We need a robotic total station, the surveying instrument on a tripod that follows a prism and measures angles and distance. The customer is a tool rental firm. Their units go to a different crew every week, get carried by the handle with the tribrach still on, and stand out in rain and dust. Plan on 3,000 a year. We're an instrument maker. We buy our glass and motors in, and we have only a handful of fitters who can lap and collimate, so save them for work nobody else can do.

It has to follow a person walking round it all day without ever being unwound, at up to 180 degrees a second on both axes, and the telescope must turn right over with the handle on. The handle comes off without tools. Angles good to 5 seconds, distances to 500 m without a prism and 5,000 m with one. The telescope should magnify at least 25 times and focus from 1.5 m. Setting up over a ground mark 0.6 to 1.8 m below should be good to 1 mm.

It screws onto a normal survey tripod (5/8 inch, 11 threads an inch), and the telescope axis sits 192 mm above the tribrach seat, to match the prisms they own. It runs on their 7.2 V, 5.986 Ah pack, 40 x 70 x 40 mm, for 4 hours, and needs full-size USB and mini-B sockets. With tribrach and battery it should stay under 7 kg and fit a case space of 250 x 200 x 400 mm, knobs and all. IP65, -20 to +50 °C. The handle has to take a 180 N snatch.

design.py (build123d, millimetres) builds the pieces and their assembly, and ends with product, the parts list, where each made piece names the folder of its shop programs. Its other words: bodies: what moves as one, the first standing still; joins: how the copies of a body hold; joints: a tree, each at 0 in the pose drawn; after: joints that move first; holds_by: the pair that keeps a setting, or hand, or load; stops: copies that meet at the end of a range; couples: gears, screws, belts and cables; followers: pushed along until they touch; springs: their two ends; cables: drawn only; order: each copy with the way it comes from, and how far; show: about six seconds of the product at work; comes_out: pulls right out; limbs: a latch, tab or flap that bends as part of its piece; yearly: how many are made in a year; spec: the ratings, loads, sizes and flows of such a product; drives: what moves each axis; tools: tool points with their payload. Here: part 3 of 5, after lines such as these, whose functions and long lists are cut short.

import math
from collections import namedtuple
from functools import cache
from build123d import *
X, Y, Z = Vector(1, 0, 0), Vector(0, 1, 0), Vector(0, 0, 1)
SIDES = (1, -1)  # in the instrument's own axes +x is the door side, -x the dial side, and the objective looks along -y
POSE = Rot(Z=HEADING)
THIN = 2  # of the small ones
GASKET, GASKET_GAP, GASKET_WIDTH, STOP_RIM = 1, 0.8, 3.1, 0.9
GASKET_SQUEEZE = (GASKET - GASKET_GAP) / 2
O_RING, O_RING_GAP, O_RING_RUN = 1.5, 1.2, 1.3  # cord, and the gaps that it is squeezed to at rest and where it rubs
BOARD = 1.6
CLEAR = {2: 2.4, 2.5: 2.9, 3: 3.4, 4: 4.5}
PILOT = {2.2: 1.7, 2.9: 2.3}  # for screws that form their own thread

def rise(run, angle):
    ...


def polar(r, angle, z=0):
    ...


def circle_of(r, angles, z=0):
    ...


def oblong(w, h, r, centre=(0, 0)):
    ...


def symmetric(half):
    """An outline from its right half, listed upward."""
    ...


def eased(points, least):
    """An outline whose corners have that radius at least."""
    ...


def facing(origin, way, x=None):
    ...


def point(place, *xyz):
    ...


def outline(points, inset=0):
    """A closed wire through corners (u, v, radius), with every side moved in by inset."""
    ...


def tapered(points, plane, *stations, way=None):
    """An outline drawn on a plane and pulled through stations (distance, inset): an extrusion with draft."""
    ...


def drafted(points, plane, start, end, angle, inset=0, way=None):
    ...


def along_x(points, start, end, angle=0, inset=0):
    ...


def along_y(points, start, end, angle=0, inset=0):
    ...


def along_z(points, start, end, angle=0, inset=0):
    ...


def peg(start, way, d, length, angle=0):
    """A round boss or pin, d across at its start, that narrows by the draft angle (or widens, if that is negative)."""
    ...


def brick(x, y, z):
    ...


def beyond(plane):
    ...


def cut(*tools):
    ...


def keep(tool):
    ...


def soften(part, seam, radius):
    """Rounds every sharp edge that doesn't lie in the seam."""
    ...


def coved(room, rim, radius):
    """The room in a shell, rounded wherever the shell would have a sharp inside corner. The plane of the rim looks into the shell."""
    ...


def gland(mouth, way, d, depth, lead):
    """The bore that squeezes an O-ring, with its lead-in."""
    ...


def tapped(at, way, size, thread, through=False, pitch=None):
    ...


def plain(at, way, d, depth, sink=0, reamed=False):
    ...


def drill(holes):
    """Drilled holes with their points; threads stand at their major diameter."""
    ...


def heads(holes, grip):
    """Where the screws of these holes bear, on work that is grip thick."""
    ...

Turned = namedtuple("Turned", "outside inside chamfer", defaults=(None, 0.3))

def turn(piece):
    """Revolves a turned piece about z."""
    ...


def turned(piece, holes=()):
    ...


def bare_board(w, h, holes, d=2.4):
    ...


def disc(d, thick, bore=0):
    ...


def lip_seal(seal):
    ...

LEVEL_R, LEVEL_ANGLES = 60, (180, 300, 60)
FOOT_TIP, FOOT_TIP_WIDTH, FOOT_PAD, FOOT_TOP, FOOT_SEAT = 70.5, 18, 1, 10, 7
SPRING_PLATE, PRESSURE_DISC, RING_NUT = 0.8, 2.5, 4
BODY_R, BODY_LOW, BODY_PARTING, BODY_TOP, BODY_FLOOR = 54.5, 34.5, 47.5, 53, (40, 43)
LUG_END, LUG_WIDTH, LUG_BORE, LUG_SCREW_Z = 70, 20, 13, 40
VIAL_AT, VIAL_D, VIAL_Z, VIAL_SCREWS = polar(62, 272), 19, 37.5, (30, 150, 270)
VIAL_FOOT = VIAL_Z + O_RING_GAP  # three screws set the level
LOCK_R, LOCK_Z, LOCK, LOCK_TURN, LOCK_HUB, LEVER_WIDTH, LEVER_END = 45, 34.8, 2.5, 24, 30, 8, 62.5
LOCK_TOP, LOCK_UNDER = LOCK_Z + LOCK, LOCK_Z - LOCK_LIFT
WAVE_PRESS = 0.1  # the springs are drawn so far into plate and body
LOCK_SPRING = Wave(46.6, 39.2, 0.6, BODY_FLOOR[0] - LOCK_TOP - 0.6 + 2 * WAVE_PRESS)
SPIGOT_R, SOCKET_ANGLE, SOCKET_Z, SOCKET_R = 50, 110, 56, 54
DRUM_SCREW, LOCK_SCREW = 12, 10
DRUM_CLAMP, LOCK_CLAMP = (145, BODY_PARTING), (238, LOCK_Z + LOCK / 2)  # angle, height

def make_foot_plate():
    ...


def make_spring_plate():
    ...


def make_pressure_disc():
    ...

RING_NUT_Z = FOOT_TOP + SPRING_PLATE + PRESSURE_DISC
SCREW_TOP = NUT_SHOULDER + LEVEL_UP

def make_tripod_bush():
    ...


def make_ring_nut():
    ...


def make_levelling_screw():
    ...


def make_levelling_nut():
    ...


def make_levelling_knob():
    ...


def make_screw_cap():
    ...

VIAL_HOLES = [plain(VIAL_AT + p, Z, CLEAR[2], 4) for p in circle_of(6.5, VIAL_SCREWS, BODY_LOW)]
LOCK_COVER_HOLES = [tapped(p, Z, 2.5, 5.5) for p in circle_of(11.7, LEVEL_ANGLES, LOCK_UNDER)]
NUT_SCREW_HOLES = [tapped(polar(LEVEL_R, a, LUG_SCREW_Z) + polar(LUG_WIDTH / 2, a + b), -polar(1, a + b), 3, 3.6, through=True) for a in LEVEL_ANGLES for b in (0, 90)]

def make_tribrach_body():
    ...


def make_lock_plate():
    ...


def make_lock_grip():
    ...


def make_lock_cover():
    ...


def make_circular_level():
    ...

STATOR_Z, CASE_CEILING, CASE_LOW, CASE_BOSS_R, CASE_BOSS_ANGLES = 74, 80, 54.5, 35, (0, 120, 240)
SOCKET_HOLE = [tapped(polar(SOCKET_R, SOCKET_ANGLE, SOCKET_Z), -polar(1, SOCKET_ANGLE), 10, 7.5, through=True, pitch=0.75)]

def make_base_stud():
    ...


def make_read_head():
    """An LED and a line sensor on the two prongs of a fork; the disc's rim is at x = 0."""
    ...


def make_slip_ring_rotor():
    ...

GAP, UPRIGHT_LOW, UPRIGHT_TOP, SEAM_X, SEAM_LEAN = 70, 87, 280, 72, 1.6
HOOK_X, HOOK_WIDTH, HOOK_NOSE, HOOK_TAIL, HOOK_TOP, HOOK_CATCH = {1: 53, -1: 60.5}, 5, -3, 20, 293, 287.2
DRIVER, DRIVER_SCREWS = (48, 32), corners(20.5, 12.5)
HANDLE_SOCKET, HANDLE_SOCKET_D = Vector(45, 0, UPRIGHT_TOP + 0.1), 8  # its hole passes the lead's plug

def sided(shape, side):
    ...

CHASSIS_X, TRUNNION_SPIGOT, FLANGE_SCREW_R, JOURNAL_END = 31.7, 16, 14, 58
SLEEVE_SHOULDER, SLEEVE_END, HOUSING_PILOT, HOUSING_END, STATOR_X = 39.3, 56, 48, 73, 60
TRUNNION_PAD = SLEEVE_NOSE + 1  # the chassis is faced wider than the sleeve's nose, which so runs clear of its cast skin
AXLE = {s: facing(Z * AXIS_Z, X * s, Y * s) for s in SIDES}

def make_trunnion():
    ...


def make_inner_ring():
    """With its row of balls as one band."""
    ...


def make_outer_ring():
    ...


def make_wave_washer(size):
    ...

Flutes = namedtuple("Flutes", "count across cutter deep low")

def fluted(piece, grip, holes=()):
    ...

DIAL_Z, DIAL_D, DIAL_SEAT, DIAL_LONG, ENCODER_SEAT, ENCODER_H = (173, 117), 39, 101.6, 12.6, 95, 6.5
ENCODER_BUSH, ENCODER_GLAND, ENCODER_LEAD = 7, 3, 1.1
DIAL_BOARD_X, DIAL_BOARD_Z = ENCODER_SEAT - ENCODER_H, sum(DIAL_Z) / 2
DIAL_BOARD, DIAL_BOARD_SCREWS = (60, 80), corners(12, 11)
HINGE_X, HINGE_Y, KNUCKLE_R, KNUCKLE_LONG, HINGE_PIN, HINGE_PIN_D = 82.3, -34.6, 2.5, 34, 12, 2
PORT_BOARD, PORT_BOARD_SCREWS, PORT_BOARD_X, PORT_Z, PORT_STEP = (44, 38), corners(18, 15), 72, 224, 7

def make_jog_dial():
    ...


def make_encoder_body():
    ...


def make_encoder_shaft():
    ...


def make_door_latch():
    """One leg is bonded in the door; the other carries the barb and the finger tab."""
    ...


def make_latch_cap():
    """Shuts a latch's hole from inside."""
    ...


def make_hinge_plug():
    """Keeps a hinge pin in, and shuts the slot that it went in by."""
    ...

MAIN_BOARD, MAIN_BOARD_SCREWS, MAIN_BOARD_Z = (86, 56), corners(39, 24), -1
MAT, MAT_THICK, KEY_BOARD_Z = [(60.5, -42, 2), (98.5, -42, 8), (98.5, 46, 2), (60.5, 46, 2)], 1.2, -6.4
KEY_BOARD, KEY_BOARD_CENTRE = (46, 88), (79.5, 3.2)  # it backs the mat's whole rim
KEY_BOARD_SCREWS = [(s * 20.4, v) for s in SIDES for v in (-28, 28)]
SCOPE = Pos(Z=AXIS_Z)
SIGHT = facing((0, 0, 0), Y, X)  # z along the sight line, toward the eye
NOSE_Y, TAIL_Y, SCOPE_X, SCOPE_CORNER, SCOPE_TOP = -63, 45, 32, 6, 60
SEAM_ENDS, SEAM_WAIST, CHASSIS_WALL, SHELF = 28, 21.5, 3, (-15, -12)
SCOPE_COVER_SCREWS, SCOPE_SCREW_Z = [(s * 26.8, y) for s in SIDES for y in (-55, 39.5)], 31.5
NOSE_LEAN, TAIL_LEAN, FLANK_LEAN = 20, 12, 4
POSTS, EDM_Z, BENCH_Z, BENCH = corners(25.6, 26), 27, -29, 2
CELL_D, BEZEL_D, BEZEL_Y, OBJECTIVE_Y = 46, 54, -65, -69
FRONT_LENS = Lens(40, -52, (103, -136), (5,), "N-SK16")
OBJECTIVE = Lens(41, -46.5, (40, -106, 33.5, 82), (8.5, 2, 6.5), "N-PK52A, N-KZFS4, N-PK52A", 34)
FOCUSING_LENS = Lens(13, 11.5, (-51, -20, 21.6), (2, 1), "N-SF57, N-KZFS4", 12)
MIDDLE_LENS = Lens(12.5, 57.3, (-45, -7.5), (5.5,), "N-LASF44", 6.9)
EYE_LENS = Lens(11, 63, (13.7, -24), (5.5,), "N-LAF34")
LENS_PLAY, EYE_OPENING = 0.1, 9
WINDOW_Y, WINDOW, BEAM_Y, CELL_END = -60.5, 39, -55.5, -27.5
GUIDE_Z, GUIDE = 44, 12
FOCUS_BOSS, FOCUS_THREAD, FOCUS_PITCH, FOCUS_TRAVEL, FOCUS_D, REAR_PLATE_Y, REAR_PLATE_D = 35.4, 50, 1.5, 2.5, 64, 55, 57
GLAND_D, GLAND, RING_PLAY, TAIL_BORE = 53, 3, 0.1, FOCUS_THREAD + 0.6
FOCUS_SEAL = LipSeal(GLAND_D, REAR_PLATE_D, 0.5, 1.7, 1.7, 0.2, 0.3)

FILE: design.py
FOCUS_SEAL_HEEL = TAIL_Y + FOCUS_SEAL.leg + 0.1
RODS, ROD_D, ROD_SPIGOT, CARRIER_Y, CARRIER_THICK = [(s * 15, 15) for s in SIDES], 4, 3, 7, 3
# A plunger presses the draw tube onto the two edges of a groove in its guide, and a spring on each rod takes up the thread's backlash and the ring's float
DRAW_D, DRAW_END, FOCUS_GUIDE, FOCUS_GUIDE_Y, GUIDE_GROOVE, PLUNGER_Y = 17, 27, 25, (13, 30), 8, 19
FOCUS_SPRING, FOCUS_SPRING_WIRE, FOCUS_SPRING_END = 5.6, 0.5, 41.7
GUIDE_SCREWS, GUIDE_DOWELS = ([(s * side * 9.5, sum(FOCUS_GUIDE_Y) / 2 + s * 5) for s in SIDES] for side in SIDES)
EYE_X, EYE_COLLAR, EYE_THREAD, EYE_PITCH, EYE_PLAY, EYE_KNOB, EYE_END = 10.5, 61.7, 16, 0.75, 0.3, 24, 69
RETICLE_Y, RETICLE_D = 53.2, 10
RETICLE_SEAT, RETICLE_SLOT, RETICLE_SCREWS = RETICLE_Y - 2, 12, [(1.5, s * 2.4) for s in SIDES]  # under the rear plate, the reticle's holder is shifted on a collimator and clamped
REAR_PLATE_SCREWS = [(0, s * 13.3) for s in SIDES]
SPLITTER_Y, SPLITTER, COMBINER_Y = -8, 24, -47
SHELF_PAD = (26, 51, 2, (0, 5))
Unit = namedtuple("Unit", "x y w l h turn")  # a bought unit on the optical bench; it looks along -y, or along +x if turned
BENCH_UNITS = RECEIVER, CAMERA = Unit(-15.5, SPLITTER_Y, 10, 14, 12, 90), Unit(0, 11, 14, 18, 12, 0)
# Laser and emitter hang under the bench and shine up through it, into prisms that turn them toward the combiner. Each flange is square to its beam and is drawn onto
# three O-rings, so its screws tip the beam both ways, by up to 0.5 degrees: up and sideways onto the cross hairs. They are then locked with lacquer
Source = namedtuple("Source", "x y d long screw_r angles turn")
SOURCES = LASER, EMITTER = Source(0, -30, 8, 22, 12, (30, 150, 270), -90), Source(-11.5, COMBINER_Y, 6, 12, 6.5, (60, 180, 300), 0)
SOURCE_Z, SOURCE_FLANGE, SOURCE_HOLE = BENCH_Z - BENCH - O_RING_GAP, 2, 4
LEAD_WAYS = [(s * 19.5, -25.2) for s in SIDES]  # their leads go down between lens cell and shelf
# The combiner turns a little of the laser's light aside into a fibre to the receiver. Its shutter and the one in the return beam open in turn, and the two phases are subtracted.
COUPLER = Unit(11.5, COMBINER_Y, 6, 12, 6, -90)
# The return beam is 14.4 across at the shelf and 12.5 at the vanes. Each vane swings clear of it, the filter toward -x; as drawn it is in, and the shutter is open.
RETURN_HOLE, VANE_D, VANE_ARM, VANE_SWING = 15.5, 15, 13.5, 62
FILTER_MOTOR, SHUTTER_MOTOR = (Pos(0, SPLITTER_Y, BENCH_Z) * Pos(polar(VANE_ARM, angle)) * Rot(Z=angle + 180 - swing) for angle, swing in ((-68, 0), (26, VANE_SWING)))


def scope_plan(z=0):
    """The outline of the chassis; above the seam, of the covers."""
    up = z and z - SEAM_ENDS
    x, nose, tail = SCOPE_X - (z and rise(z - SEAM_WAIST + 3, FLANK_LEAN)), NOSE_Y + rise(up, NOSE_LEAN), TAIL_Y - rise(up, TAIL_LEAN)
    r = SCOPE_CORNER + (z and rise(z - SEAM_ENDS, 7))
    return [(-x, nose, r), (x, nose, r), (x, tail, r), (-x, tail, r)]


def past_seam(side=1, gap=0):
    """All beyond the arched seam between the chassis and a cover."""
    ends, waist = side * (SEAM_ENDS + gap), side * (SEAM_WAIST + gap)
    near, far = NOSE_Y + 2, TAIL_Y - 2
    arch = Edge.make_three_point_arc((-50, near, ends), (-50, (near + far) / 2, waist), (-50, far, ends))
    rest = Wire.make_polygon([(-50, y, z) for y, z in ((far, ends), (90, ends), (90, side * 90), (-100, side * 90), (-100, ends), (near, ends))], close=False)
    return Solid.extrude(Face(Wire([arch, *rest.edges()])), X * 100)


def chassis_room(side):
    """The hollow above (1) or below (-1) the shelf."""
    middle = sum(SHELF) / 2
    with BuildPart() as room:
        add(along_z(scope_plan(), middle, side * 40, -0.7, inset=CHASSIS_WALL + 0.6))
        cut(*(along_z(oblong(10, 30, 2, (s * (CHASSIS_X - 1.6), 0)), middle, side * 41, 0.7) for s in SIDES))  # pads for the trunnions
        cut(*(along_z(oblong(14, 14, 2.8, (x + math.copysign(4, x), y + math.copysign(4, y))), middle, side * 41, 0.7) for x, y in SCOPE_COVER_SCREWS))
    return room.part


def chassis_cores():
    """For the lens cell; in the tail, the way for the light and three hollows."""
    start = REAR_PLATE_Y + 2
    hollows = [along_y(oblong(10, 23, 4, (-7, 0)), start, TAIL_Y - 5, 2), *(peg((6.5, start, s * 11), -Y, 6.2, 14, 2) for s in SIDES)]
    return [peg(Y * (BEZEL_Y - 2), Y, CELL_D - 1.6, 9, 2), peg((EYE_X, start, 0), -Y, 8.6, 17, 1), *hollows]


@cache
def chassis_casting():
    middle = sum(SHELF) / 2
    with BuildPart() as chassis:
        add(tapered(scope_plan(), Plane.XY, (-30, 0.1), (0, -0.4), (30, 0.1)))
        add([peg(Y * (NOSE_Y + 2), -Y, BEZEL_D + 0.6, NOSE_Y - BEZEL_Y + 2.5, 3), peg(Y * (TAIL_Y - 1), Y, GLAND_D + 1.2, GLAND + 1.5)])
        cut(peg(Y * (TAIL_Y + 0.5), Y, TAIL_BORE - 1.4, GLAND + 1, -5))
        add(peg(Y * TAIL_Y, Y, FOCUS_BOSS, REAR_PLATE_Y - TAIL_Y + 0.5, 2))
        cut(*(past_seam(side) for side in SIDES))
        cut(*(chassis_room(side) for side in SIDES))
        add(tapered(oblong(2 * SCOPE_X - 4, 66, 2, (0, 10)), Plane.XY, (SHELF[0], 0.1), (middle, 0), (SHELF[1], 0.1)))
        add(along_z(oblong(*SHELF_PAD), SHELF[1] - 0.2, SHELF[1] + 0.5, 5))  # stock for the seat of splitter and focus guide
        for x, y in POSTS:
            post = oblong(6.4, 5.4, 2.6, (x + math.copysign(0.5, x), y))
            add(tapered(post, Plane.XY, (BENCH_Z, 0), (middle, -0.55), (EDM_Z, 0)))
        cut(*chassis_cores(), along_z(oblong(RETURN_HOLE, RETURN_HOLE, 2, (0, SPLITTER_Y)), SHELF[1] + 1, SHELF[0] - 1, 2))
        cut(*(along_z(oblong(10, 22, 2, (s * 19.6, -5)), SHELF[1] + 1, SHELF[0] - 1, 2) for s in SIDES))  # ways for the leads
    return chassis.part


CHASSIS_TRUNNION_HOLES = {s: [tapped((s * CHASSIS_X, p.X, p.Y), -X * s, 2.5, 6.6, through=True) for p in circle_of(FLANGE_SCREW_R, range(45, 360, 90))] for s in SIDES}
CHASSIS_COVER_HOLES = {s: [tapped((x, y, s * SEAM_ENDS), -Z * s, 2, 5.5) for x, y in SCOPE_COVER_SCREWS] for s in SIDES}
POST_TAPS = {s: [tapped((x, y, z), -Z * s, 2, 5.2) for x, y in POSTS] for s, z in ((1, EDM_Z), (-1, BENCH_Z))}
REAR_PLATE_HOLES = [tapped((x, REAR_PLATE_Y, z), -Y, 2, 5.5) for x, z in REAR_PLATE_SCREWS]
ROD_HOLES = [plain((x, TAIL_Y, z), -Y, ROD_D + 0.2, 4.5) for x, z in RODS]
RETICLE_HOLES = [tapped((x, RETICLE_SEAT, z), -Y, 2, 4.8) for x, z in RETICLE_SCREWS]
SHELF_HOLES = [*(plain((x, y, SHELF[1]), -Z, CLEAR[2.5], 4) for x, y in GUIDE_SCREWS), *(plain((x, y, SHELF[1]), -Z, 1.98, 4, reamed=True) for x, y in GUIDE_DOWELS)]

def make_telescope_chassis():
    with BuildPart() as chassis:
        add(chassis_casting())
        cut(*(peg(X * s * CHASSIS_X, X * s, TRUNNION_PAD, 1) for s in SIDES), peg(X * -40, X, TRUNNION_SPIGOT, 80))
        cut(peg(Y * BEZEL_Y, -Y, 60, 1), peg(Y * BEZEL_Y, Y, CELL_D + 0.05, 7.5))
        cut(peg(Y * REAR_PLATE_Y, Y, 40, 1), peg(Y * TAIL_Y, Y, 78, 4) - peg(Y * TAIL_Y, Y, GLAND_D, 4))
        cut(peg(Y * TAIL_Y, Y, TAIL_BORE, 4) - peg(Y * TAIL_Y, Y, FOCUS_BOSS + 0.4, 4), peg(Y * (TAIL_Y + GLAND), Y, 60, 1) - peg(Y * TAIL_Y, Y, 40, 4))
        cut(brick((-20, 20), (RETICLE_SEAT, REAR_PLATE_Y + 1), (-RETICLE_SLOT / 2, RETICLE_SLOT / 2)), along_z(oblong(*SHELF_PAD), SHELF[1], SHELF[1] + 1, inset=-0.2))
        drill([*REAR_PLATE_HOLES, *ROD_HOLES, *RETICLE_HOLES, *SHELF_HOLES, *(hole for s in SIDES for hole in CHASSIS_TRUNNION_HOLES[s] + CHASSIS_COVER_HOLES[s] + POST_TAPS[s])])
    return chassis.part


def scope_cover_body(inset):
    crown = 230
    with BuildPart() as body:
        add(Solid.make_loft([Pos(Z=z) * outline(scope_plan(z), inset) for z in (15, 65)], ruled=True))
        keep(Pos(0, -4, SCOPE_TOP - crown) * Rot(Y=90) * Solid.make_sphere(crown - inset))
        fillet([e for e in body.edges() if min((e @ 0).Z, (e @ 1).Z) > 40], 4.5 - inset)
    return body.part


def scope_cover_scoops(wall=0):
    """Each screw lies in a scoop that opens toward its corner."""
    return [Pos(x, y) * Rot(Z=math.degrees(math.atan2(math.copysign(1.3, y), x / abs(x)))) * along_z(oblong(14.6, 4.6, 2.25, (5, 0)), SCOPE_SCREW_Z - wall, 62, -0.6, -wall) for x, y in SCOPE_COVER_SCREWS]


def guide_opening():
    return along_y(oblong(GUIDE + 0.1, GUIDE + 0.1, 3, (0, GUIDE_Z)), NOSE_Y + 12, NOSE_Y - 2, -0.6)


SIGHT_SCREW = (-6, -13)
WEIGHTS, WEIGHT_D, WEIGHT_TOP = [(s * 10, 26) for s in SIDES], 14, 54  # they balance the telescope about its axis
BALANCE_WEIGHT = Turned([-16, (WEIGHT_D, 0)], chamfer=0.5)


def make_balance_weight():
    return turned(BALANCE_WEIGHT)


@cache
def scope_cover_room():
    with BuildPart() as room:
        add(scope_cover_body(THIN))
        cut(*(along_z(oblong(14, 14, 3.6, (x + math.copysign(3.2, x), y + math.copysign(3.2, y))), 14, 62, -FLANK_LEAN) for x, y in SCOPE_COVER_SCREWS))
        cut(*(peg((s * SIGHT_SCREW[0], s * SIGHT_SCREW[1], SCOPE_TOP - 7.2), Z, 4.6, 6.7, -2) for s in SIDES))
        cut(*(peg((x, y, 50.5), Z, WEIGHT_D + 2.8, 9, -1) - peg((x, y, 50.5), Z, WEIGHT_D + 0.3, 9, 1) for x, y in WEIGHTS))
    return room.part


def seam_band(inset, low, high):
    return (scope_cover_body(inset) & past_seam(1, low)) - past_seam(1, high)


def make_telescope_cover():
    with BuildPart() as cover:
        add(scope_cover_body(0))
        add(along_z(oblong(18, 38, 1.5), SCOPE_TOP - 1.6, SCOPE_TOP + 0.1, 5))  # the sight's seat
        cut(scope_cover_room())
        keep(past_seam())
        cut(seam_band(0.7, -1, GASKET_GAP))  # the gasket's rebate
        cut(*scope_cover_scoops(), guide_opening(), *(peg((x, y, 20), Z, CLEAR[2], 12) for x, y in SCOPE_COVER_SCREWS))
        cut(*(peg((s * SIGHT_SCREW[0], s * SIGHT_SCREW[1], SCOPE_TOP + 0.1), -Z, PILOT[2.2], 6.1) for s in SIDES))
    return cover.part


def make_telescope_gasket():
    with BuildPart() as seal:
        add(seam_band(0.8, -GASKET_SQUEEZE, GASKET - GASKET_SQUEEZE))
        cut(scope_cover_room())
        cut(*(peg((x, y, 20), Z, CLEAR[2], 12) for x, y in SCOPE_COVER_SCREWS))
    return seal.part


NOSE = facing((0, NOSE_Y, SEAM_ENDS), -Y + Z * rise(1, NOSE_LEAN), X)
NOSE_PLATE = symmetric([(25.5, 0.2, 0.6), (25.5, 3.2, 1), (21.8, 4.6, 1.5), (19.5, 25.5, 2.5)])
NOSE_PLATE_THICK, GUIDE_DISH, GUIDE_DISH_DEEP = 1.4, (20, 15), 0.4
GUIDE_V = (GUIDE_Z - SEAM_ENDS) / math.cos(math.radians(NOSE_LEAN))


def make_nose_plate():
    with BuildPart() as plate:
        add(along_z(NOSE_PLATE, 0, NOSE_PLATE_THICK, 8))
    return plate.part


def make_guide_light_plate():
    with BuildPart() as plate:
        add(make_nose_plate())
        cut(along_z(oblong(GUIDE - 1, GUIDE - 0.5, 3.5, (0, GUIDE_V)), 0, NOSE_PLATE_THICK, -10))
        cut(along_z(oblong(*GUIDE_DISH, 3, (0, GUIDE_V - 0.5)), NOSE_PLATE_THICK, NOSE_PLATE_THICK - GUIDE_DISH_DEEP, 55))
    return plate.part


def make_guide_light():
    with BuildPart() as light:
        add(along_y(oblong(GUIDE, GUIDE, 3, (0, GUIDE_Z)), NOSE_Y, NOSE_Y + 26))
        cut(beyond(Plane(NOSE).offset(-0.1)))
    return light.part


def make_sight():
    with BuildPart() as sight:
        add([along_y(oblong(6, 5.6, 1, (0, 2.8)), -17, 17), *(along_z(oblong(9, 6, 1, (s * (SIGHT_SCREW[0] + 1.5), s * SIGHT_SCREW[1])), 0, 1.2) for s in SIDES)])
        cut(*(peg((0, s * 17, 2.8), -Y * s, 3.4, 1.5) for s in SIDES), *(peg((s * SIGHT_SCREW[0], s * SIGHT_SCREW[1], 0), Z, CLEAR[2], 2) for s in SIDES))
    return sight.part


def face_y(lens, face, across):
    """Where a lens's front (0) or back (-1) face lies, at a diameter."""
    r = lens.radii[face]
    return lens.y - face * sum(lens.thick) + r - math.copysign(math.sqrt(r * r - across * across / 4), r)


def lens_seat(lens, face, bore, edge=0.3):
    """The step at which a lens's bulging face rests on the chamfered edge of a bore."""
    wide, narrow = face_y(lens, face, bore + 2 * edge), face_y(lens, face, bore)
    return max(wide, narrow - edge) if face else min(wide, narrow + edge)


def make_optic(lens):
    """A hollow face ends in a flat."""
    widths = {face: lens.clear if lens.radii[face] * way < 0 else lens.d for face, way in ((0, 1), (-1, -1))}
    rims = {face: face_y(lens, face, across) for face, across in widths.items()}
    with BuildPart() as optic:
        with BuildSketch(Plane.XZ):
            with BuildLine():
                for face, across in widths.items():
                    TangentArc((0, face_y(lens, face, 0)), (across / 2, rims[face]), tangent=(1, 0))
                    if across < lens.d:
                        Line((across / 2, rims[face]), (lens.d / 2, rims[face]))
                Line(*((lens.d / 2, rim) for rim in rims.values()))
                Line(*((0, face_y(lens, face, 0)) for face in rims))
            make_face()
        revolve(axis=Axis.Z)
    return optic.part


CELL_BORES = [d + LENS_PLAY for d in (WINDOW, FRONT_LENS.d, OBJECTIVE.d)]
LENS_CELL = Turned(
    [OBJECTIVE_Y, (49, BEZEL_Y), (CELL_D, BEZEL_Y + 7), (44, CELL_END)],
    [OBJECTIVE_Y, ((45.5, 38), OBJECTIVE_Y + 6), (38, WINDOW_Y), *zip(CELL_BORES, (lens_seat(FRONT_LENS, 0, CELL_BORES[0]), lens_seat(OBJECTIVE, 0, CELL_BORES[1]), CELL_END))])
BEAM_HOLE = [plain((0, 22, BEAM_Y), -Y, 4, 3)]
NUT_FROM, NUT_TO = TAIL_Y + FOCUS_TRAVEL, REAR_PLATE_Y - FOCUS_TRAVEL
FOCUS_RING = Turned(
    [TAIL_Y + 0.1, (FOCUS_D, 57.5)],
    [TAIL_Y + 0.1, (REAR_PLATE_D, FOCUS_SEAL_HEEL + 0.1), (GLAND_D + RING_PLAY, TAIL_Y + GLAND), (FOCUS_THREAD, REAR_PLATE_Y - 0.1), (REAR_PLATE_D, 57.5)])
FOCUS_FLUTES = Flutes(20, FOCUS_D, 10, 0.9, TAIL_Y + 3.5)
FOCUS_NUT = Turned([NUT_FROM, (FOCUS_THREAD, NUT_TO)], [NUT_FROM, (FOCUS_BOSS + 1.2, NUT_TO)], 0.5)
FOCUS_NUT_HOLES = [plain((x, -z, NUT_FROM), Z, ROD_SPIGOT - 0.02, 7, reamed=True) for x, z in RODS]
CARRIER_BACK = CARRIER_Y + CARRIER_THICK
FOCUS_ROD = Turned([CARRIER_BACK, (ROD_D, NUT_FROM), (ROD_SPIGOT, NUT_TO - 0.3)], chamfer=0.2)
FOCUS_ROD_HOLE = [tapped(Z * CARRIER_BACK, Z, 2, 5.8)]
DRAW_TUBE = Turned([CARRIER_Y, (DRAW_D - 1, CARRIER_BACK), (DRAW_D - 0.03, DRAW_END)],
                   [CARRIER_Y, (14.4, CARRIER_BACK - 0.5), (FOCUSING_LENS.d + LENS_PLAY, face_y(FOCUSING_LENS, -1, FOCUSING_LENS.clear)), (FOCUSING_LENS.clear, DRAW_END)], 0.2)
FOCUS_GUIDE_PLACE = SCOPE * facing((0, 0, 0), Y, -Z)  # z along the sight line, x down to the shelf
GUIDE_TOP = -SHELF[1] - FOCUS_GUIDE
GUIDE_TAPS = [tapped((-SHELF[1], -x, y), -X, 2.5, 6) for x, y in GUIDE_SCREWS]
FOCUS_GUIDE_HOLES = [*GUIDE_TAPS, *(plain((-SHELF[1], -x, y), -X, 2.02, 4, reamed=True) for x, y in GUIDE_DOWELS), tapped((GUIDE_TOP, 0, PLUNGER_Y), X, 4, -GUIDE_TOP - DRAW_D / 2, through=True)]
EYE_START, EYE_GLAND, EYE_NECK, STOP_RING = REAR_PLATE_Y + 0.4, EYE_COLLAR - 2, 14.8, 1.2
EYE_LEAD = 0.8  # the gland's lead-in lies in a lip under the knob
EYE_MOUTH = EYE_COLLAR + EYE_LEAD
EYE_THREAD_END, EYE_POCKET = EYE_GLAND + EYE_PLAY - 1, EYE_START + STOP_RING + EYE_PLAY
EYEPIECE = Turned(
    [EYE_START, (EYE_NECK, EYE_START + STOP_RING), (EYE_THREAD, EYE_THREAD_END), (EYE_NECK, EYE_GLAND + EYE_PLAY), (EYE_THREAD, EYE_MOUTH + EYE_PLAY), (EYE_KNOB, EYE_END)],
    [EYE_START, (MIDDLE_LENS.d + LENS_PLAY, lens_seat(MIDDLE_LENS, -1, EYE_LENS.d + LENS_PLAY)), (EYE_LENS.d + LENS_PLAY, lens_seat(EYE_LENS, -1, EYE_OPENING)), (EYE_OPENING, EYE_END)])
EYEPIECE_FLUTES = Flutes(18, EYE_KNOB, 3, 0.5, EYE_MOUTH + 1.2)
EYE_STOP_RING = Turned([EYE_START, (20, EYE_START + STOP_RING)], [EYE_START, (EYE_NECK + 0.05, EYE_START + STOP_RING)], 0.1)  # it is bonded on the eyepiece's inner end


def make_lens_cell():
    return turned(LENS_CELL, BEAM_HOLE)


def make_focus_ring():
    return fluted(FOCUS_RING, FOCUS_FLUTES)


def make_focus_ring_seal():
    return lip_seal(FOCUS_SEAL)


def make_focus_nut():
    return turned(FOCUS_NUT, FOCUS_NUT_HOLES)


def make_eyepiece():
    return fluted(EYEPIECE, EYEPIECE_FLUTES)


def make_eyepiece_stop_ring():
    return turned(EYE_STOP_RING)


def make_focus_rod():
    return turned(FOCUS_ROD, FOCUS_ROD_HOLE)


def make_draw_tube():
    return turned(DRAW_TUBE)


def make_focus_spring():
    return disc(FOCUS_SPRING, FOCUS_SPRING_END - CARRIER_BACK, FOCUS_SPRING - 2 * FOCUS_SPRING_WIRE)


def make_focus_guide():
    front, back = FOCUS_GUIDE_Y
    with BuildPart() as guide:
        add(brick((GUIDE_TOP, -SHELF[1]), (-FOCUS_GUIDE / 2, FOCUS_GUIDE / 2), FOCUS_GUIDE_Y))
        cut(peg(Z * front, Z, DRAW_D, back - front), brick((0, DRAW_D / 2 + 1), (-GUIDE_GROOVE / 2, GUIDE_GROOVE / 2), FOCUS_GUIDE_Y))
        drill(FOCUS_GUIDE_HOLES)
    return guide.part


def make_plunger():
    """Its ball, pressed half in, is at the origin."""
    with BuildPart() as plunger:
        turn(Turned([0.4, (4, 9.4)]))
        with Locations(Z * 1.25):
            Sphere(1.25)
        cut(brick((-3, 3), (-0.3, 0.3), (8.4, 10)))
    return plunger.part


def make_lens_carrier():
    with BuildPart() as carrier:
        with BuildSketch() as sketch:
            add(Face(outline(symmetric([(10.5, 10.5, 6), (20.5, -15, 4), (17.5, -19.5, 2)]))))
            Circle((DRAW_D - 0.9) / 2, mode=Mode.SUBTRACT)
            with Locations(*((x, -z) for x, z in RODS)):
                Circle(CLEAR[2] / 2, mode=Mode.SUBTRACT)
        extrude(sketch.sketch, CARRIER_THICK, dir=Z)
    return carrier.part


def make_reticle_holder():
    half, left = RETICLE_SLOT / 2 - 0.5, RETICLE_SCREWS[0][0] - 3.2
    with BuildPart() as holder:
        with BuildSketch() as sketch:
            add(Face(outline([(left, -half, 1), (EYE_X + half, -half, half - 0.1), (EYE_X + half, half, half - 0.1), (left, half, 1)])))
            with Locations((EYE_X, 0)):
                Circle(RETICLE_D / 2 - 1.5, mode=Mode.SUBTRACT)
            with Locations(*RETICLE_SCREWS):
                Circle(1.3, mode=Mode.SUBTRACT)
        extrude(sketch.sketch, RETICLE_Y - RETICLE_SEAT, dir=Z)
    return holder.part


EYE_HOLE = [tapped((EYE_X, 0, EYE_GLAND), -Z, EYE_THREAD, EYE_GLAND - EYE_POCKET, through=True, pitch=EYE_PITCH)]
REAR_RIM, REAR_FACE, REAR_GATE = REAR_PLATE_Y + 2, REAR_PLATE_Y + 3, 0.4 - REAR_PLATE_D / 2


def rear_plate_moulding():
    with BuildPart() as plate:
        add([peg(Z * REAR_PLATE_Y, Z, GLAND_D, REAR_RIM - REAR_PLATE_Y), peg(Z * REAR_RIM, Z, REAR_PLATE_D - 0.2, REAR_FACE - REAR_RIM)])
        chamfer(plate.edges().group_by(Axis.Z)[0], 0.3)
        cut(beyond(Plane(X * REAR_GATE, z_dir=-X)))  # a flat for the gate
        add(peg((EYE_X, 0, REAR_FACE), Z, 31.6, 1, 4).cut(*(peg((x, z, REAR_FACE), Z, 5.6, 1, -4) for x, z in REAR_PLATE_SCREWS)))  # a low ring, notched for the screws
        add([peg((EYE_X, 0, REAR_FACE), Z, 28, EYE_COLLAR - REAR_FACE, 4), peg((EYE_X, 0, EYE_COLLAR), Z, EYE_KNOB, EYE_LEAD, 4)])
        add([along_z(oblong(11, 3.4, 1.2, (-3.5, s * 22.5)), REAR_FACE, REAR_FACE + 4.5, 6) for s in SIDES])  # grips for taking the plate off
        cut(peg((EYE_X, 0, EYE_COLLAR), -Z, EYE_THREAD - 1.2, 8, 1), *(peg((x, z, REAR_PLATE_Y), Z, CLEAR[2], 3) for x, z in REAR_PLATE_SCREWS))
        cut(gland((EYE_X, 0, EYE_MOUTH), -Z, EYE_THREAD + 2 * O_RING_RUN, EYE_MOUTH - EYE_GLAND, EYE_LEAD), peg((EYE_X, 0, REAR_PLATE_Y), Z, 24.6, EYE_POCKET - REAR_PLATE_Y, 2))
    return plate.part


def make_rear_plate():
    with BuildPart() as plate:
        add(rear_plate_moulding())
        drill(EYE_HOLE)
    return plate.part


def unit_place(unit):
    return Pos(unit.x, unit.y, BENCH_Z) * Rot(Z=unit.turn)


def unit_screws(unit):
    return [(0, s * (unit.l / 2 - 3)) for s in SIDES]


BENCH_SCREWS = [*POSTS, *(tuple(point(unit_place(unit), *spot))[:2] for unit in BENCH_UNITS for spot in unit_screws(unit))]
AIMING_SCREWS = [(source.x + p.X, source.y + p.Y) for source in SOURCES for p in circle_of(source.screw_r, source.angles)]
AIMING_TAPS = [tapped((x, y, 0), Z, 2, BENCH, through=True) for x, y in AIMING_SCREWS]


def bench_blank():
    with BuildPart() as bench:
        with BuildSketch() as sketch:
            add(Face(outline(symmetric([(8, BEAM_Y - 3.2, 2), (19.5, -52, 2), (28.6, -31, 2), (28.6, 30, 2)]))))
            with Locations(*BENCH_SCREWS):
                Circle(CLEAR[2] / 2, mode=Mode.SUBTRACT)
            with Locations(*((source.x, source.y) for source in SOURCES), *LEAD_WAYS):
                Circle(SOURCE_HOLE / 2, mode=Mode.SUBTRACT)
        extrude(sketch.sketch, BENCH, dir=Z)
    return bench.part


def make_optical_bench():
    with BuildPart() as bench:
        add(bench_blank())
        drill(AIMING_TAPS)
    return bench.part


def make_grommet():
    with BuildPart() as grommet:
        turn(Turned([-0.8, (SOURCE_HOLE + 1.4, 0), (SOURCE_HOLE, BENCH), (SOURCE_HOLE + 1.4, BENCH + 0.8)], [-0.8, (2, BENCH + 0.8)], 0.2))
    return grommet.part


def make_source(source):
    """A laser or emitter that shines along z, out of the middle of its flange."""
    with BuildPart() as module:
        add(peg((0, 0, 0), -Z, source.d, source.long))
        add([Rot(Z=a) * along_z(oblong(source.screw_r + 3, 5.6, 2.7, (source.screw_r / 2 + 1.5, 0)), -SOURCE_FLANGE, 0) for a in source.angles])
        cut(*(peg(p, -Z, CLEAR[2], SOURCE_FLANGE) for p in circle_of(source.screw_r, source.angles)), peg((0, 0, 0), -Z, SOURCE_HOLE, 0.5))
    return module.part


def make_bench_unit(unit):
    """A receiver, camera or fibre coupler in its mount, with a lens barrel in front."""
    with BuildPart() as module:
        add(along_y(oblong(unit.w, unit.h, 1, (0, unit.h / 2)), -unit.l / 2, unit.l / 2))
        add(peg((0, -unit.l / 2, unit.h / 2), -Y, min(unit.w, unit.h) - 1.5, 2))
        if unit in BENCH_UNITS:
            cut(*(peg((*spot, 0), Z, 2, 4.8) for spot in unit_screws(unit)))
    return module.part


def make_cube(size):
    with BuildPart() as cube:
        Box(size, size, size, align=(Align.CENTER, Align.CENTER, Align.MIN))
    return cube.part


def make_erector():
    """A cemented Porro prism of the second kind. The light enters square at y = 0, is turned up, across, down and on, and leaves square at x = EYE_X with the image upright."""
    size, half = EYE_X, EYE_X / 2
    with BuildPart() as prisms:
        add(along_x([(0, -half, 0), (size, half, 0), (0, half, 0)], -half, half))
        add(along_y([(-half, half, 0), (size + half, half, 0), (half, size + half, 0)], 0, size))
        add(along_x([(0, half, 0), (size, -half, 0), (size, half, 0)], half, size + half))
    return prisms.part


def make_vane_motor(height):
    """It swings a filter or a shutter into the beam, under the shelf."""
    with BuildPart() as motor:
        turn(Turned([0, (10, 10), (1.5, height + 0.2)], chamfer=0))
        add([along_z(oblong(VANE_ARM, 3, 1.4, (VANE_ARM / 2 - 1.5, 0)), height, height + 0.4), peg((VANE_ARM, 0, height), Z, VANE_D, 0.4)])
    return motor.part


# ---------------------------------------------------------------- handle
FOOT_LOW, HANDLE_TOP, HANDLE_IN = 281, 351.5, GAP / 2 + 0.5
HANDLE_FOOT = [(-32.5, FOOT_LOW, 2), (31, FOOT_LOW, 2), (28, 295, 3), (14, 299.5, 3), (-20, 299.5, 3), (-29, 293, 3)]
HANDLE_LEG = [(-28, 286, 3), (6, 286, 3), (39, HANDLE_TOP + 0.3, 7), (4, HANDLE_TOP - 1.2, 7)]
HANDLE_GRIP = [(1.5, 335, 4.5), (30, 335, 7), (37.6, HANDLE_TOP - 0.3, 5.6), (5.8, HANDLE_TOP - 1.7, 7)]
LEG_SEAM = Plane((-72, 0, FOOT_LOW), x_dir=Y, z_dir=X - Z * rise(1, 11))
LEG_INNER, GRIP_END, TOWER_SEAM, TOWER_TOP = -56, 39, 62, 355
TOWER = [(-28, 286, 3), (13.5, 286, 3), (42.5, TOWER_TOP + 0.3, 3), (3, TOWER_TOP - 3, 4)]
SNOUT_Y, FINDER_X, FINDER_Z, FINDER, FINDER_WINDOW = -25, 55.5, 315.5, (24, 38), (16, 30)
SNOUT = [(SNOUT_Y, 296, 1.5), (8, 296, 2), (14, 349, 2), (2, 347.5, 4), (SNOUT_Y, 334, 1.5)]
GRIP_SCREWS = [(10, 342.5), (28.5, 343.3)]
BUTTON_AT, BUTTON_BACK, BUTTON_PROUD = Plane((48.5, 38.1, 345), x_dir=X, z_dir=Y - Z * rise(1, 22.7)), 34.5, 1.8
BUTTON = oblong(14.4, 6.4, 3.1, (BUTTON_AT.origin.X, BUTTON_AT.origin.Z))
RELEASE_SLIDE, SLIDE_THICK = [(-17.5, 302.5, 1.5), (8, 302.5, 1.5), (15, 316, 2), (-10, 316, 2)], 3
# The handle lifts off while the tower's button is pressed and the leg's slide is pushed back. Each moves a sprung steel bolt, which runs on posts
BOLT, BOLT_TRAVEL, BOLT_BITE, BOLT_LOW, BOLT_POST, BOLT_PLAY = 2.5, 2.8, 2.2, 284, 4.6, 0.1
BOLT_POSTS, SLIDE_POSTS = {1: [(-18, 288.4), (20, 331)], -1: [(18, 288.4)]}, [(-6, 309), (4.5, 309)]
BOLT_SPRINGS, BOLT_SPRING, BOLT_SPRING_WIRE, BOLT_SPRING_LONG = {1: (28, BUTTON_AT.origin.Z), -1: (1, 319)}, 4.6, 0.5, 11  # where each bears on its bolt
HANDLE_RAIL_Y, HANDLE_RAIL_Z = 25, {1: 279.78, -1: 279.72}  # each foot stands on two rails
LEG_CROWN = [(0, 0, 0), (5, 0.6, 0.4), (9.5, 2.4, 1.1), (13, 6, 2.2), (15.2, 12, 3.8), (16.2, 21, 6.2)]  # out from the seam, down from the top, in from the edges
FOOT_END = [(-16, FOOT_LOW + 0.9, 2), (16, FOOT_LOW + 0.9, 2), (15, 291, 3), (9, 294, 3), (-11, 294, 3), (-15, 290.5, 3)]
FOOT_SHOULDER, FOOT_END_X = 8, 90.5
TOWER_OUTSIDE = [(-30, 270, 0), (-30, 361, 0), (-76.5, 350.5, 3), (-86, 290, 0), (-86, 270, 0)]
FOOT_INSIDE = [(-90, 270, 0), (-HANDLE_IN, 270, 0), (-HANDLE_IN, 290, 3), (-41, 295.5, 3), (-62, 299, 0), (-90, 299, 0)]


def on_seam(points, seam):
    return [(y, (z - seam.origin.Z) / seam.y_dir.Z, r) for y, z, r in points]


def from_seam(points, seam, way, length, angle, wall):
    """A side outline pulled away from a seam; with a wall, the room inside, which starts ahead of the seam."""
    lead = 2 * bool(wall)
    points = eased(points, 1.6 * wall + rise(length, angle)) if wall else points
    return drafted(on_seam(points, seam), seam, -way * lead, way * length, angle, wall - rise(lead, angle), way=X)


def upright_seam(x):
    return Plane((x, 0, 0), x_dir=Y, z_dir=X)


def foot_outside(seam, side, wall):
    """A foot of the handle, from its seam outward, where it narrows to the cover's band."""
    start = abs(seam.origin.X) - 6
    rows = [(start, HANDLE_FOOT, wall - rise(6, 2)), (start + 6 + FOOT_SHOULDER - wall / 2, HANDLE_FOOT, wall + rise(FOOT_SHOULDER, 2))]
    rows += [(FOOT_END_X - wall, FOOT_END, wall)] if wall else [(FOOT_END_X - 0.7, FOOT_END, 0), (FOOT_END_X, FOOT_END, 1.6)]
    foot = Solid.make_loft([Plane.YZ.offset(side * x) * outline(eased(points, 1.8 * wall), inset) for x, points, inset in rows], ruled=True)
    return foot if wall else foot - beyond(seam if side < 0 else -seam)


def leg_cap_bodies(wall):
    sections = []
    for out, down, edge in LEG_CROWN:
        lowered = [(y - rise(down, 27) * (z > 300), z - down * (z > 300), r + edge * 0.8) for y, z, r in HANDLE_LEG]
        sections.append(Pos(X=wall - out) * (LEG_SEAM * outline(on_seam(lowered, LEG_SEAM), edge + wall * (0.85 - edge / 20))))
    return [foot_outside(LEG_SEAM, -1, wall), Solid.make_loft(sections)]


def leg_bodies(wall):
    foot = from_seam(HANDLE_FOOT, LEG_SEAM, 1, 40, 2, wall) & along_y(eased(FOOT_INSIDE, 1.8 * wall), -50, 50, 0, wall)
    return [foot, from_seam(HANDLE_LEG, LEG_SEAM, 1, 20, 2, wall) - brick((LEG_INNER - wall, 0), (-50, 50), (270, 360))]


def tower_bodies(wall):
    seam = upright_seam(TOWER_SEAM)
    deep = TOWER_SEAM - HANDLE_IN - wall
    return [from_seam(HANDLE_FOOT, seam, -1, deep, 2, wall), from_seam(TOWER, seam, -1, deep - 0.4, 1, wall), from_seam(SNOUT, seam, -1, TOWER_SEAM - FINDER_X + FINDER[0] / 2 - wall, 1, wall)]


def tower_cap_bodies(wall):
    seam = upright_seam(TOWER_SEAM)
    tower = from_seam(TOWER, seam, 1, 30, 4, wall) & sided(along_y(eased(TOWER_OUTSIDE, 1.8 * wall), -50, 50, 0, wall), -1)
    return [foot_outside(seam, 1, wall), tower, from_seam(SNOUT, seam, 1, FINDER_X + FINDER[0] / 2 - TOWER_SEAM - wall, 1, wall)]


def bolt_x(side, out):
    """Out from the middle of a bolt's thickness."""
    return side * (HOOK_X[side] + out)


def bolt_seats(side):
    """The posts of a bolt, each with a rib that the bolt slides on, and the channel that takes its spring."""
    face, root = BOLT / 2 + BOLT_PLAY, side * (HANDLE_IN + 1)
    posts = [peg((bolt_x(side, face), y, z), -X * side, BOLT_POST, HOOK_X[side] - HANDLE_IN, -0.6) for y, z in BOLT_POSTS[side]]
    ribs = [along_x(oblong(1.2, 10, 0.3, (y, z - 0.5)), bolt_x(side, -face), root, -0.6) for y, z in BOLT_POSTS[side]]
    y, z = BOLT_SPRINGS[side]
    end, top = y - side * BOLT_SPRING_LONG, bolt_x(side, BOLT_SPRING / 2)
    channel = along_x(oblong(3.4, BOLT_SPRING + 3, 0.5, (end + side * 0.4, z)), top, root, -0.6) - along_x(oblong(4, BOLT_SPRING + 0.6, 0, (end + side * 1.95, z)), top + side, root, 0.6)
    return [*posts, *ribs, channel]


def post_pilots(side):
    return [peg((bolt_x(side, BOLT / 2 + BOLT_PLAY), y, z), -X * side, PILOT[2.2], 7.5) for y, z in BOLT_POSTS[side]]


def hook_notch(side):
    return along_x(oblong(HOOK_TAIL - HOOK_NOSE + 0.3, 6.4, 0.5, (side * (HOOK_TAIL + HOOK_NOSE) / 2, FOOT_LOW + 0.6)), bolt_x(side, -HOOK_WIDTH / 2 - 0.25), side * 75, -3.2)


def foot_rails(seam, side):
    low, high = HANDLE_RAIL_Z[side], FOOT_LOW + 1.5
    return [from_seam(oblong(2, high - low, 0.4, (s * HANDLE_RAIL_Y, (low + high) / 2)), seam, -side, 14, 0.6, 0) for s in SIDES]


def post_slot(y, z, way):
    """Room for a post that moves that way along y, as seen from the slot."""
    return oblong(BOLT_POST + BOLT_TRAVEL + BOLT_PLAY, BOLT_POST + 2 * BOLT_PLAY, BOLT_POST / 2 - 0.1, (y + way * BOLT_TRAVEL / 2, z))


def bolt(side, upper, holes=()):
    """Its lower part carries the nose and a slot; upper goes on from over the nose."""
    tip, under, (post_y, post_z) = HOOK_NOSE + BOLT_BITE, HOOK_CATCH - 0.15, BOLT_POSTS[side][0]
    end = side * post_y - BOLT_POST
    lower = [(end, 2 * post_z - BOLT_LOW, 3.5), (end, BOLT_LOW, 2), (tip - 0.6, BOLT_LOW, 0), (tip, BOLT_LOW + 1.1, 0), (tip, under, 0), (HOOK_NOSE - 0.3, under, 0.3), (HOOK_NOSE - 0.3, HOOK_TOP - 1, 1)]
    with BuildPart() as plate:
        with BuildSketch() as sketch:
            add(Face(outline([*((side * y, z, r) for y, z, r in lower), *upper])))
            for y, z in BOLT_POSTS[side]:
                add(Face(outline(post_slot(y, z, side))), mode=Mode.SUBTRACT)
            for spot in holes:
                with Locations(spot):
                    Circle(CLEAR[2] / 2, mode=Mode.SUBTRACT)
        extrude(sketch.sketch, BOLT, dir=Z)
    return plate.part


def spring_tang(side):
    """Listed downward."""
    y, z = BOLT_SPRINGS[side]
    return [(y, z + 3, 0.5), (y, z + 1, 0.3), (y - side * 6.5, z + 1, 0.6), (y - side * 6.5, z - 1, 0.6), (y, z - 1, 0.3)]


def make_tower_bolt():
    z, shoulder = BUTTON_AT.origin.Z, BUTTON_BACK - 0.05
    return bolt(1, [(27.2, 328, 8), (shoulder, z - 2.4, 0), (shoulder, z + 3, 0.5), *spring_tang(1), (BOLT_SPRINGS[1][0], 335.8, 2), (15.4, 335.8, 3), (-11, 292.8, 3)])


def make_leg_bolt():
    y, z = BOLT_SPRINGS[-1]
    return bolt(-1, [(-10, 305, 3), (-9.5, 311.5, 3), (-4.5, z + 3, 1.5), *spring_tang(-1), (y, 313, 1), (8.3, 313, 3), (8.3, 305, 3), (5.2, 296.5, 3), (7.5, 292.8, 2)], SLIDE_POSTS)


def make_bolt_spring():
    return disc(BOLT_SPRING, BOLT_SPRING_LONG, BOLT_SPRING - 2 * BOLT_SPRING_WIRE)


def make_release_slide():
    back, seat = LEG_INNER + BOLT_PLAY, bolt_x(-1, -BOLT / 2)
    with BuildPart() as slide:
        add(along_x(RELEASE_SLIDE, back, back + SLIDE_THICK, 4))
        add([along_x(oblong(1.4, 10, 0.6, (y, 309)), back + 1, back + SLIDE_THICK + 0.8, 5) for y in (-2, 1.5, 5)])
        add([peg((back, y, z), -X, BOLT_POST, back - seat, 0.6) for y, z in SLIDE_POSTS])
        cut(*(peg((seat, y, z), X, PILOT[2.2], 5) for y, z in SLIDE_POSTS))
    return slide.part


def grip_room():
    bosses = [along_x(oblong(5.9, 18, 0.5, spot), GRIP_END - 10, GRIP_END + 2, -0.7) for spot in GRIP_SCREWS]
    return along_x(HANDLE_GRIP, -66, GRIP_END + 1, 0.9, inset=THIN).cut(*bosses)


def make_handle_grip():
    slots_rim = along_x(oblong(22, 8.4, 2, (0.5, SLIDE_POSTS[0][1])), bolt_x(-1, -BOLT / 2 - BOLT_PLAY), LEG_INNER - 1, -5)
    with BuildPart() as grip:
        add([soften(body, LEG_SEAM, 1.5) for body in leg_bodies(0)])
        add(along_x(HANDLE_GRIP, -66, GRIP_END, 0.6) - beyond(-LEG_SEAM))
        add(along_y([(LEG_INNER - 1, 330, 0), (-46, 336.5, 0), (LEG_INNER - 1, 336.5, 0)], 6, 25))
        add(foot_rails(LEG_SEAM, -1))
        cut(*(coved(room, LEG_SEAM, THIN / 2).cut(*bolt_seats(-1), slots_rim) for room in leg_bodies(THIN)), grip_room())
        cut(hook_notch(-1), *post_pilots(-1), *(along_x(post_slot(y, z, 1), LEG_INNER + 1, bolt_x(-1, 0)) for y, z in SLIDE_POSTS))
        cut(*(peg((GRIP_END, y, z), -X, PILOT[2.9], 8.5, 0.5) for y, z in GRIP_SCREWS))
    return grip.part


def compass_slot(wall=0):
    return along_x(oblong(20, 4, 1, (17.5, 340.5)), -67 + wall, -90, -2, inset=-wall)


def make_handle_cap():
    with BuildPart() as cap:
        add(leg_cap_bodies(0))
        cut(*(room - compass_slot(1.6) for room in leg_cap_bodies(THIN)))
        cut(compass_slot())
    return cap.part


def finder_opening(side):
    """Tower (-1) and cap (1) each have a notch of it."""
    notch = oblong(5, FINDER_WINDOW[1] + 0.5, 0, (SNOUT_Y + 1.2, FINDER_Z))
    return along_x(notch, FINDER_X + side * (FINDER_WINDOW[0] / 2 + 0.2), TOWER_SEAM - side, -3.2)


def grip_socket(wall=0):
    return along_x(HANDLE_GRIP, GRIP_END + wall, HANDLE_IN - 1, -0.6, inset=rise(GRIP_END + 66, 0.6) - 0.15 - wall)


def contacts_notch():
    return along_x(oblong(9.1, 5, 0.5, (0, FOOT_LOW + 0.6)), HANDLE_SOCKET.X - 4.55, 75, -3.2)


def button_hole(end=45):
    return along_y(BUTTON, BUTTON_BACK - 1, end, -0.6, inset=-0.15)


def make_handle_tower():
    socket_pad = along_x(oblong(60, 30, 0, (20, 349)), GRIP_END + THIN, HANDLE_IN - 1, -0.6)
    with BuildPart() as tower:
        add([soften(body, upright_seam(TOWER_SEAM), 1.5) for body in tower_bodies(0)])
        add(foot_rails(upright_seam(TOWER_SEAM), 1))
        cut(*(coved(room - socket_pad, -upright_seam(TOWER_SEAM), THIN / 2).cut(*bolt_seats(1)) for room in tower_bodies(THIN)))
        cut(grip_socket(), finder_opening(-1), *(peg((GRIP_END - 1, y, z), X, CLEAR[3], 4) for y, z in GRIP_SCREWS))
        cut(hook_notch(1), contacts_notch(), button_hole(), *post_pilots(1))
    return tower.part


def make_tower_cap():
    with BuildPart() as cap:
        foot, *upper = tower_cap_bodies(0)
        add([foot, *(soften(body, upright_seam(TOWER_SEAM), 1.2) for body in upper)])
        toe, *rooms = tower_cap_bodies(THIN)
        cut(coved(toe, upright_seam(FOOT_END_X - 2 * THIN), THIN / 2), *(coved(room, upright_seam(TOWER_SEAM), THIN / 2) for room in rooms), finder_opening(1))
    return cap.part


def make_tower_button():
    """Its back pushes the end of the tower's bolt, and its cheek is bonded to the bolt's face."""
    x, _, z = BUTTON_AT.origin
    with BuildPart() as button:
        add(along_y(BUTTON, BUTTON_BACK, 45, 0.6))
        cut(beyond(BUTTON_AT.offset(BUTTON_PROUD)))
        fillet(button.faces().sort_by(Axis.Y)[-1].edges(), 0.8)
        cut(*(along_y(oblong(wide, high, 0.3, (middle, z)), BUTTON_BACK, BUTTON_BACK + 3, 0.6) for middle, wide, high in ((HOOK_X[1] + 0.2, 2, 2.6), (x - 2.5, 6, 3.4))))
        add(along_y(oblong(2, 4.8, 0.3, (bolt_x(1, -BOLT / 2 - 1.05), z)), BUTTON_BACK, BUTTON_BACK - 4, 0.6))
    return button.part


FINDER_PLACE = facing((FINDER_X, SNOUT_Y, FINDER_Z), -Y, X)
FINDER_DEEP = 8


def make_finder_bezel():
    with BuildPart() as bezel:
        add(along_z(oblong(*FINDER, 3), 0, FINDER_DEEP, 2))
        fillet(bezel.edges().group_by(Axis.Z)[-1], 1)
        cut(along_z(oblong(*FINDER_WINDOW, 1), 2, FINDER_DEEP + 1, -14, inset=0.8), along_z(oblong(*FINDER_WINDOW, 1), -1, 2, 0, inset=-0.1))
    return bezel.part


def make_finder():
    """The infrared finder's sensor, behind a cylindrical window."""
    with BuildPart() as finder:
        add(along_z(oblong(*FINDER_WINDOW, 1), -12, 2))
        add(peg((0, -13, -2.5), Y, 14, 26) & brick((-6.5, 6.5), (-13, 13), (2, 9)))
    return finder.part


# ---------------------------------------------------------------- boards
EDM_BOARD = (57, 60)
EDM_BOARD_PLACE = SCOPE * Pos(Z=EDM_Z)
PLUG_H = 6

# Where each board has its plugs: (u, v, side), on the side of its parts (1) or on its back (-1).
MAIN_PLUGS = {
    "battery": (-30, 20, 1), "finder": (-19.5, 20, 1), "elevation heads": (-9, 20, 1), "base": (2, 20, 1), "elevation driver": (16.5, 20, 1), "telescope": (30.5, 20, 1),
    "radio": (-35, 10, 1), "tilt": (-24, 10, 1), "computer": (-13, 10, 1), "azimuth driver": (16, 10, 1), "dial": (33, 10, 1), "azimuth heads": (0, -22, 1)}
DRIVER_PLUGS = {"control": (4, -11, 1), "motor": (-8, 11, 1)}
DIAL_PLUGS, PORT_PLUGS, KEY_PLUGS = {"main": (17, -18, -1)}, {"computer": (-7, -15, -1)}, {"computer": (-18.5, 11, -1)}
EDM_PLUGS = {
    "slip ring": (-20, 17, -1), "emitter": (-18.5, -23, -1), "receiver": (-18.5, -12, -1), "camera": (-18.5, -1, -1),
    "laser": (18.5, -23, -1), "filter": (18.5, -12, -1), "shutter": (18.5, -1, -1), "guide light": (0, -24, 1)}


def make_main_board():
    return bare_board(*MAIN_BOARD, MAIN_BOARD_SCREWS)


def make_driver_board():
    return bare_board(*DRIVER, DRIVER_SCREWS, 2.7)


def make_dial_board():
    with BuildPart() as board:
        add(bare_board(*DIAL_BOARD, DIAL_BOARD_SCREWS))
        with Locations(*((0, z - DIAL_BOARD_Z + s * 5.6) for z in DIAL_Z for s in SIDES)):
            Hole(1.4)  # for the encoders' lugs
    return board.part


def make_port_board():
    return bare_board(*PORT_BOARD, PORT_BOARD_SCREWS)


def make_key_board():
    (w, h), (u, v) = KEY_BOARD, KEY_BOARD_CENTRE
    low, high = MAT[0][1] - v, MAT[0][1] - v + h
    left, right = -w / 2, w / 2
    with BuildPart() as board:
        with BuildSketch() as sketch:  # two corners are cut off for the panel's screws
            add(Face(outline([(left, low, 2), (12.5, low, 1), (right, low + 10.5, 1), (right, high - 4, 1), (16.5, high - 1.4, 1), (15, high, 0.8), (left, high, 2)])))
            with Locations(*KEY_BOARD_SCREWS):
                Circle(CLEAR[2] / 2, mode=Mode.SUBTRACT)
        extrude(sketch.sketch, BOARD, dir=Z)
    return board.part


def make_distance_board():
    return bare_board(*EDM_BOARD, POSTS, 2.2)


# ---------------------------------------------------------------- standard parts
SCREW_HEADS = {"ISO4762": {2.5: (4.5, 2.5), 3: (5.5, 3), 4: (7, 4)}, "ISO7045": {2: (4, 1.6), 2.5: (5, 2.1), 3: (5.6, 2.4)}, "ISO7380": {5: (9.5, 2.75)}, "TAPPING": {2.2: (4.2, 1.8), 2.9: (5.5, 2.4)}}


@cache
def make_screw(name):
    kind, size = name.split()
    d, length = (float(v) for v in size.lstrip("M").split("x"))
    with BuildPart() as screw:
        if kind == "ISO4026":
            turn(Turned([-length, (d, 0)]))
            top = 0
        elif kind == "ISO10642":
            turn(Turned([-length, (d, -0.62 * d), ((d, 2.24 * d), 0)], chamfer=0))
            top = 0
        else:
            across, top = SCREW_HEADS[kind][d]
            turn(Turned([-length, (d, 0), (across, top)], chamfer=0))
            fillet(screw.edges().group_by(Axis.Z)[-1], top * (0.1 if kind == "ISO4762" else 0.55))
        with BuildSketch(Plane.XY.offset(top)):
            if kind in ("ISO7045", "TAPPING"):
                Rectangle(d * 1.1, d * 0.25)
                Rectangle(d * 0.25, d * 1.1)
            else:
                RegularPolygon(d * 0.3, 6, major_radius=False)
        extrude(amount=-d * 0.45, mode=Mode.SUBTRACT)
    return screw.part


def make_o_ring(bore):
    with BuildPart() as ring:
        Torus((bore + O_RING) / 2, O_RING / 2)
    return ring.part


def make_pin(d, length):
    return turned(Turned([0, (d, length)], chamfer=0.2))


# ---------------------------------------------------------------- assembly
LEVELS = [Pos(p) for p in circle_of(LEVEL_R, LEVEL_ANGLES)]
AZIMUTH_STATOR = facing(Z * STATOR_Z, -Z, X)
AZIMUTH_SLIP = facing(Z * CASE_LOW, -Z, -X)
ELEVATION_STATOR = AXLE[-1] * Pos(Z=STATOR_X)
ELEVATION_SLIP = AXLE[-1] * Pos(Z=HOUSING_END)
SOCKET = facing(SOCKET_HOLE[0].at, -SOCKET_HOLE[0].way)
DRUM_KNOB, LOCK_KNOB = (facing(polar(r, *clamp), polar(1, clamp[0])) for r, clamp in ((SPIGOT_R + 0.02 + DRUM_SCREW, DRUM_CLAMP), (LOCK_R + LOCK_SCREW, LOCK_CLAMP)))
ENCODERS = [facing((-ENCODER_SEAT, 0, z), -X, -Y) for z in DIAL_Z]
SCOPE_COVERS = [SCOPE, SCOPE * Rot(Y=180)]
ON_SIGHT = SCOPE * SIGHT
POST_ENDS = [facing((bolt_x(s, BOLT / 2 + BOLT_PLAY), y, z), X * s) for s in SIDES for y, z in BOLT_POSTS[s]]
SIGHTS = [cover * Pos(Z=SCOPE_TOP + 0.1) for cover in SCOPE_COVERS]


def screws(name, places):
    return [POSE * place * make_screw(name) for place in places]


def through(place, spots, z):
    return [place * Pos(u, v, z) for u, v in spots]


if __name__ == "__main__":
    levelling_screw, levelling_knob, levelling_nut, screw_cap, ring_nut = make_levelling_screw(), make_levelling_knob(), make_levelling_nut(), make_screw_cap(), make_ring_nut()
    base_stud, read_head, slip_rotor, trunnion = make_base_stud(), make_read_head(), make_slip_ring_rotor(), make_trunnion()
    inner_ring, outer_ring = make_inner_ring(), make_outer_ring()
    driver_board, dial, encoder_body, encoder_shaft, latch = make_driver_board(), make_jog_dial(), make_encoder_body(), make_encoder_shaft(), make_door_latch()
    scope_cover, scope_gasket, sight, hinge_pin, rod = make_telescope_cover(), make_telescope_gasket(), make_sight(), make_pin(HINGE_PIN_D, HINGE_PIN), make_focus_rod()
    latch_cap, hinge_plug, encoder_seal, weight = make_latch_cap(), make_hinge_plug(), make_o_ring(ENCODER_BUSH), make_balance_weight()
    assembly = Compound(children=[
        POSE * make_foot_plate(),  # Foot plate-1
        POSE * make_tripod_bush(),  # Tripod bush-1
        POSE * Pos(Z=FOOT_TOP) * make_spring_plate(),  # Spring plate-1
        POSE * Pos(Z=FOOT_TOP + SPRING_PLATE) * make_pressure_disc(),  # Pressure disc-1
        *[POSE * Pos(Z=RING_NUT_Z + k * RING_NUT) * ring_nut for k in (0, 1)],  # Ring nut
        *[POSE * place * levelling_screw for place in LEVELS],  # Levelling screw
        *[POSE * place * levelling_knob for place in LEVELS],  # Levelling knob
        *[POSE * place * levelling_nut for place in LEVELS],  # Levelling nut
        *screws("ISO7380 M5x6", [place * Pos(Z=SCREW_TOP) for place in LEVELS]),  # Stop screw
        *[POSE * place * Pos(Z=BODY_TOP) * screw_cap for place in LEVELS],  # Screw cap
        POSE * make_tribrach_body(),  # Tribrach body-1
        *screws("ISO4026 M3x3", heads(NUT_SCREW_HOLES, 3 + (LUG_BORE - 0.03 - LUG_WIDTH) / 2)),  # Nut set screw
        POSE * Pos(VIAL_AT + Z * (VIAL_Z + O_RING_GAP / 2)) * make_o_ring(15),  # Level cushion-1
        POSE * Pos(VIAL_AT + Z * VIAL_FOOT) * make_circular_level(),  # Circular level-1
        *screws("ISO7045 M2x8", heads(VIAL_HOLES, 0)),  # Level screw
        *[POSE * Pos(Z=LOCK_TOP - WAVE_PRESS + k * LOCK_SPRING.thick) * make_wave_washer(LOCK_SPRING) for k in (1, 0)],  # Lock spring
        POSE * Pos(Z=LOCK_Z) * make_lock_plate(),  # Lock plate-1
        POSE * facing((LEVER_END - 6.5, 0, LOCK_Z + LOCK / 2), X, Y) * make_lock_grip(),  # Lock grip-1
        POSE * make_lock_cover(),  # Lock cover-1
        *screws("ISO7045 M2.5x6", heads(LOCK_COVER_HOLES, THIN)),  # Lock cover screw
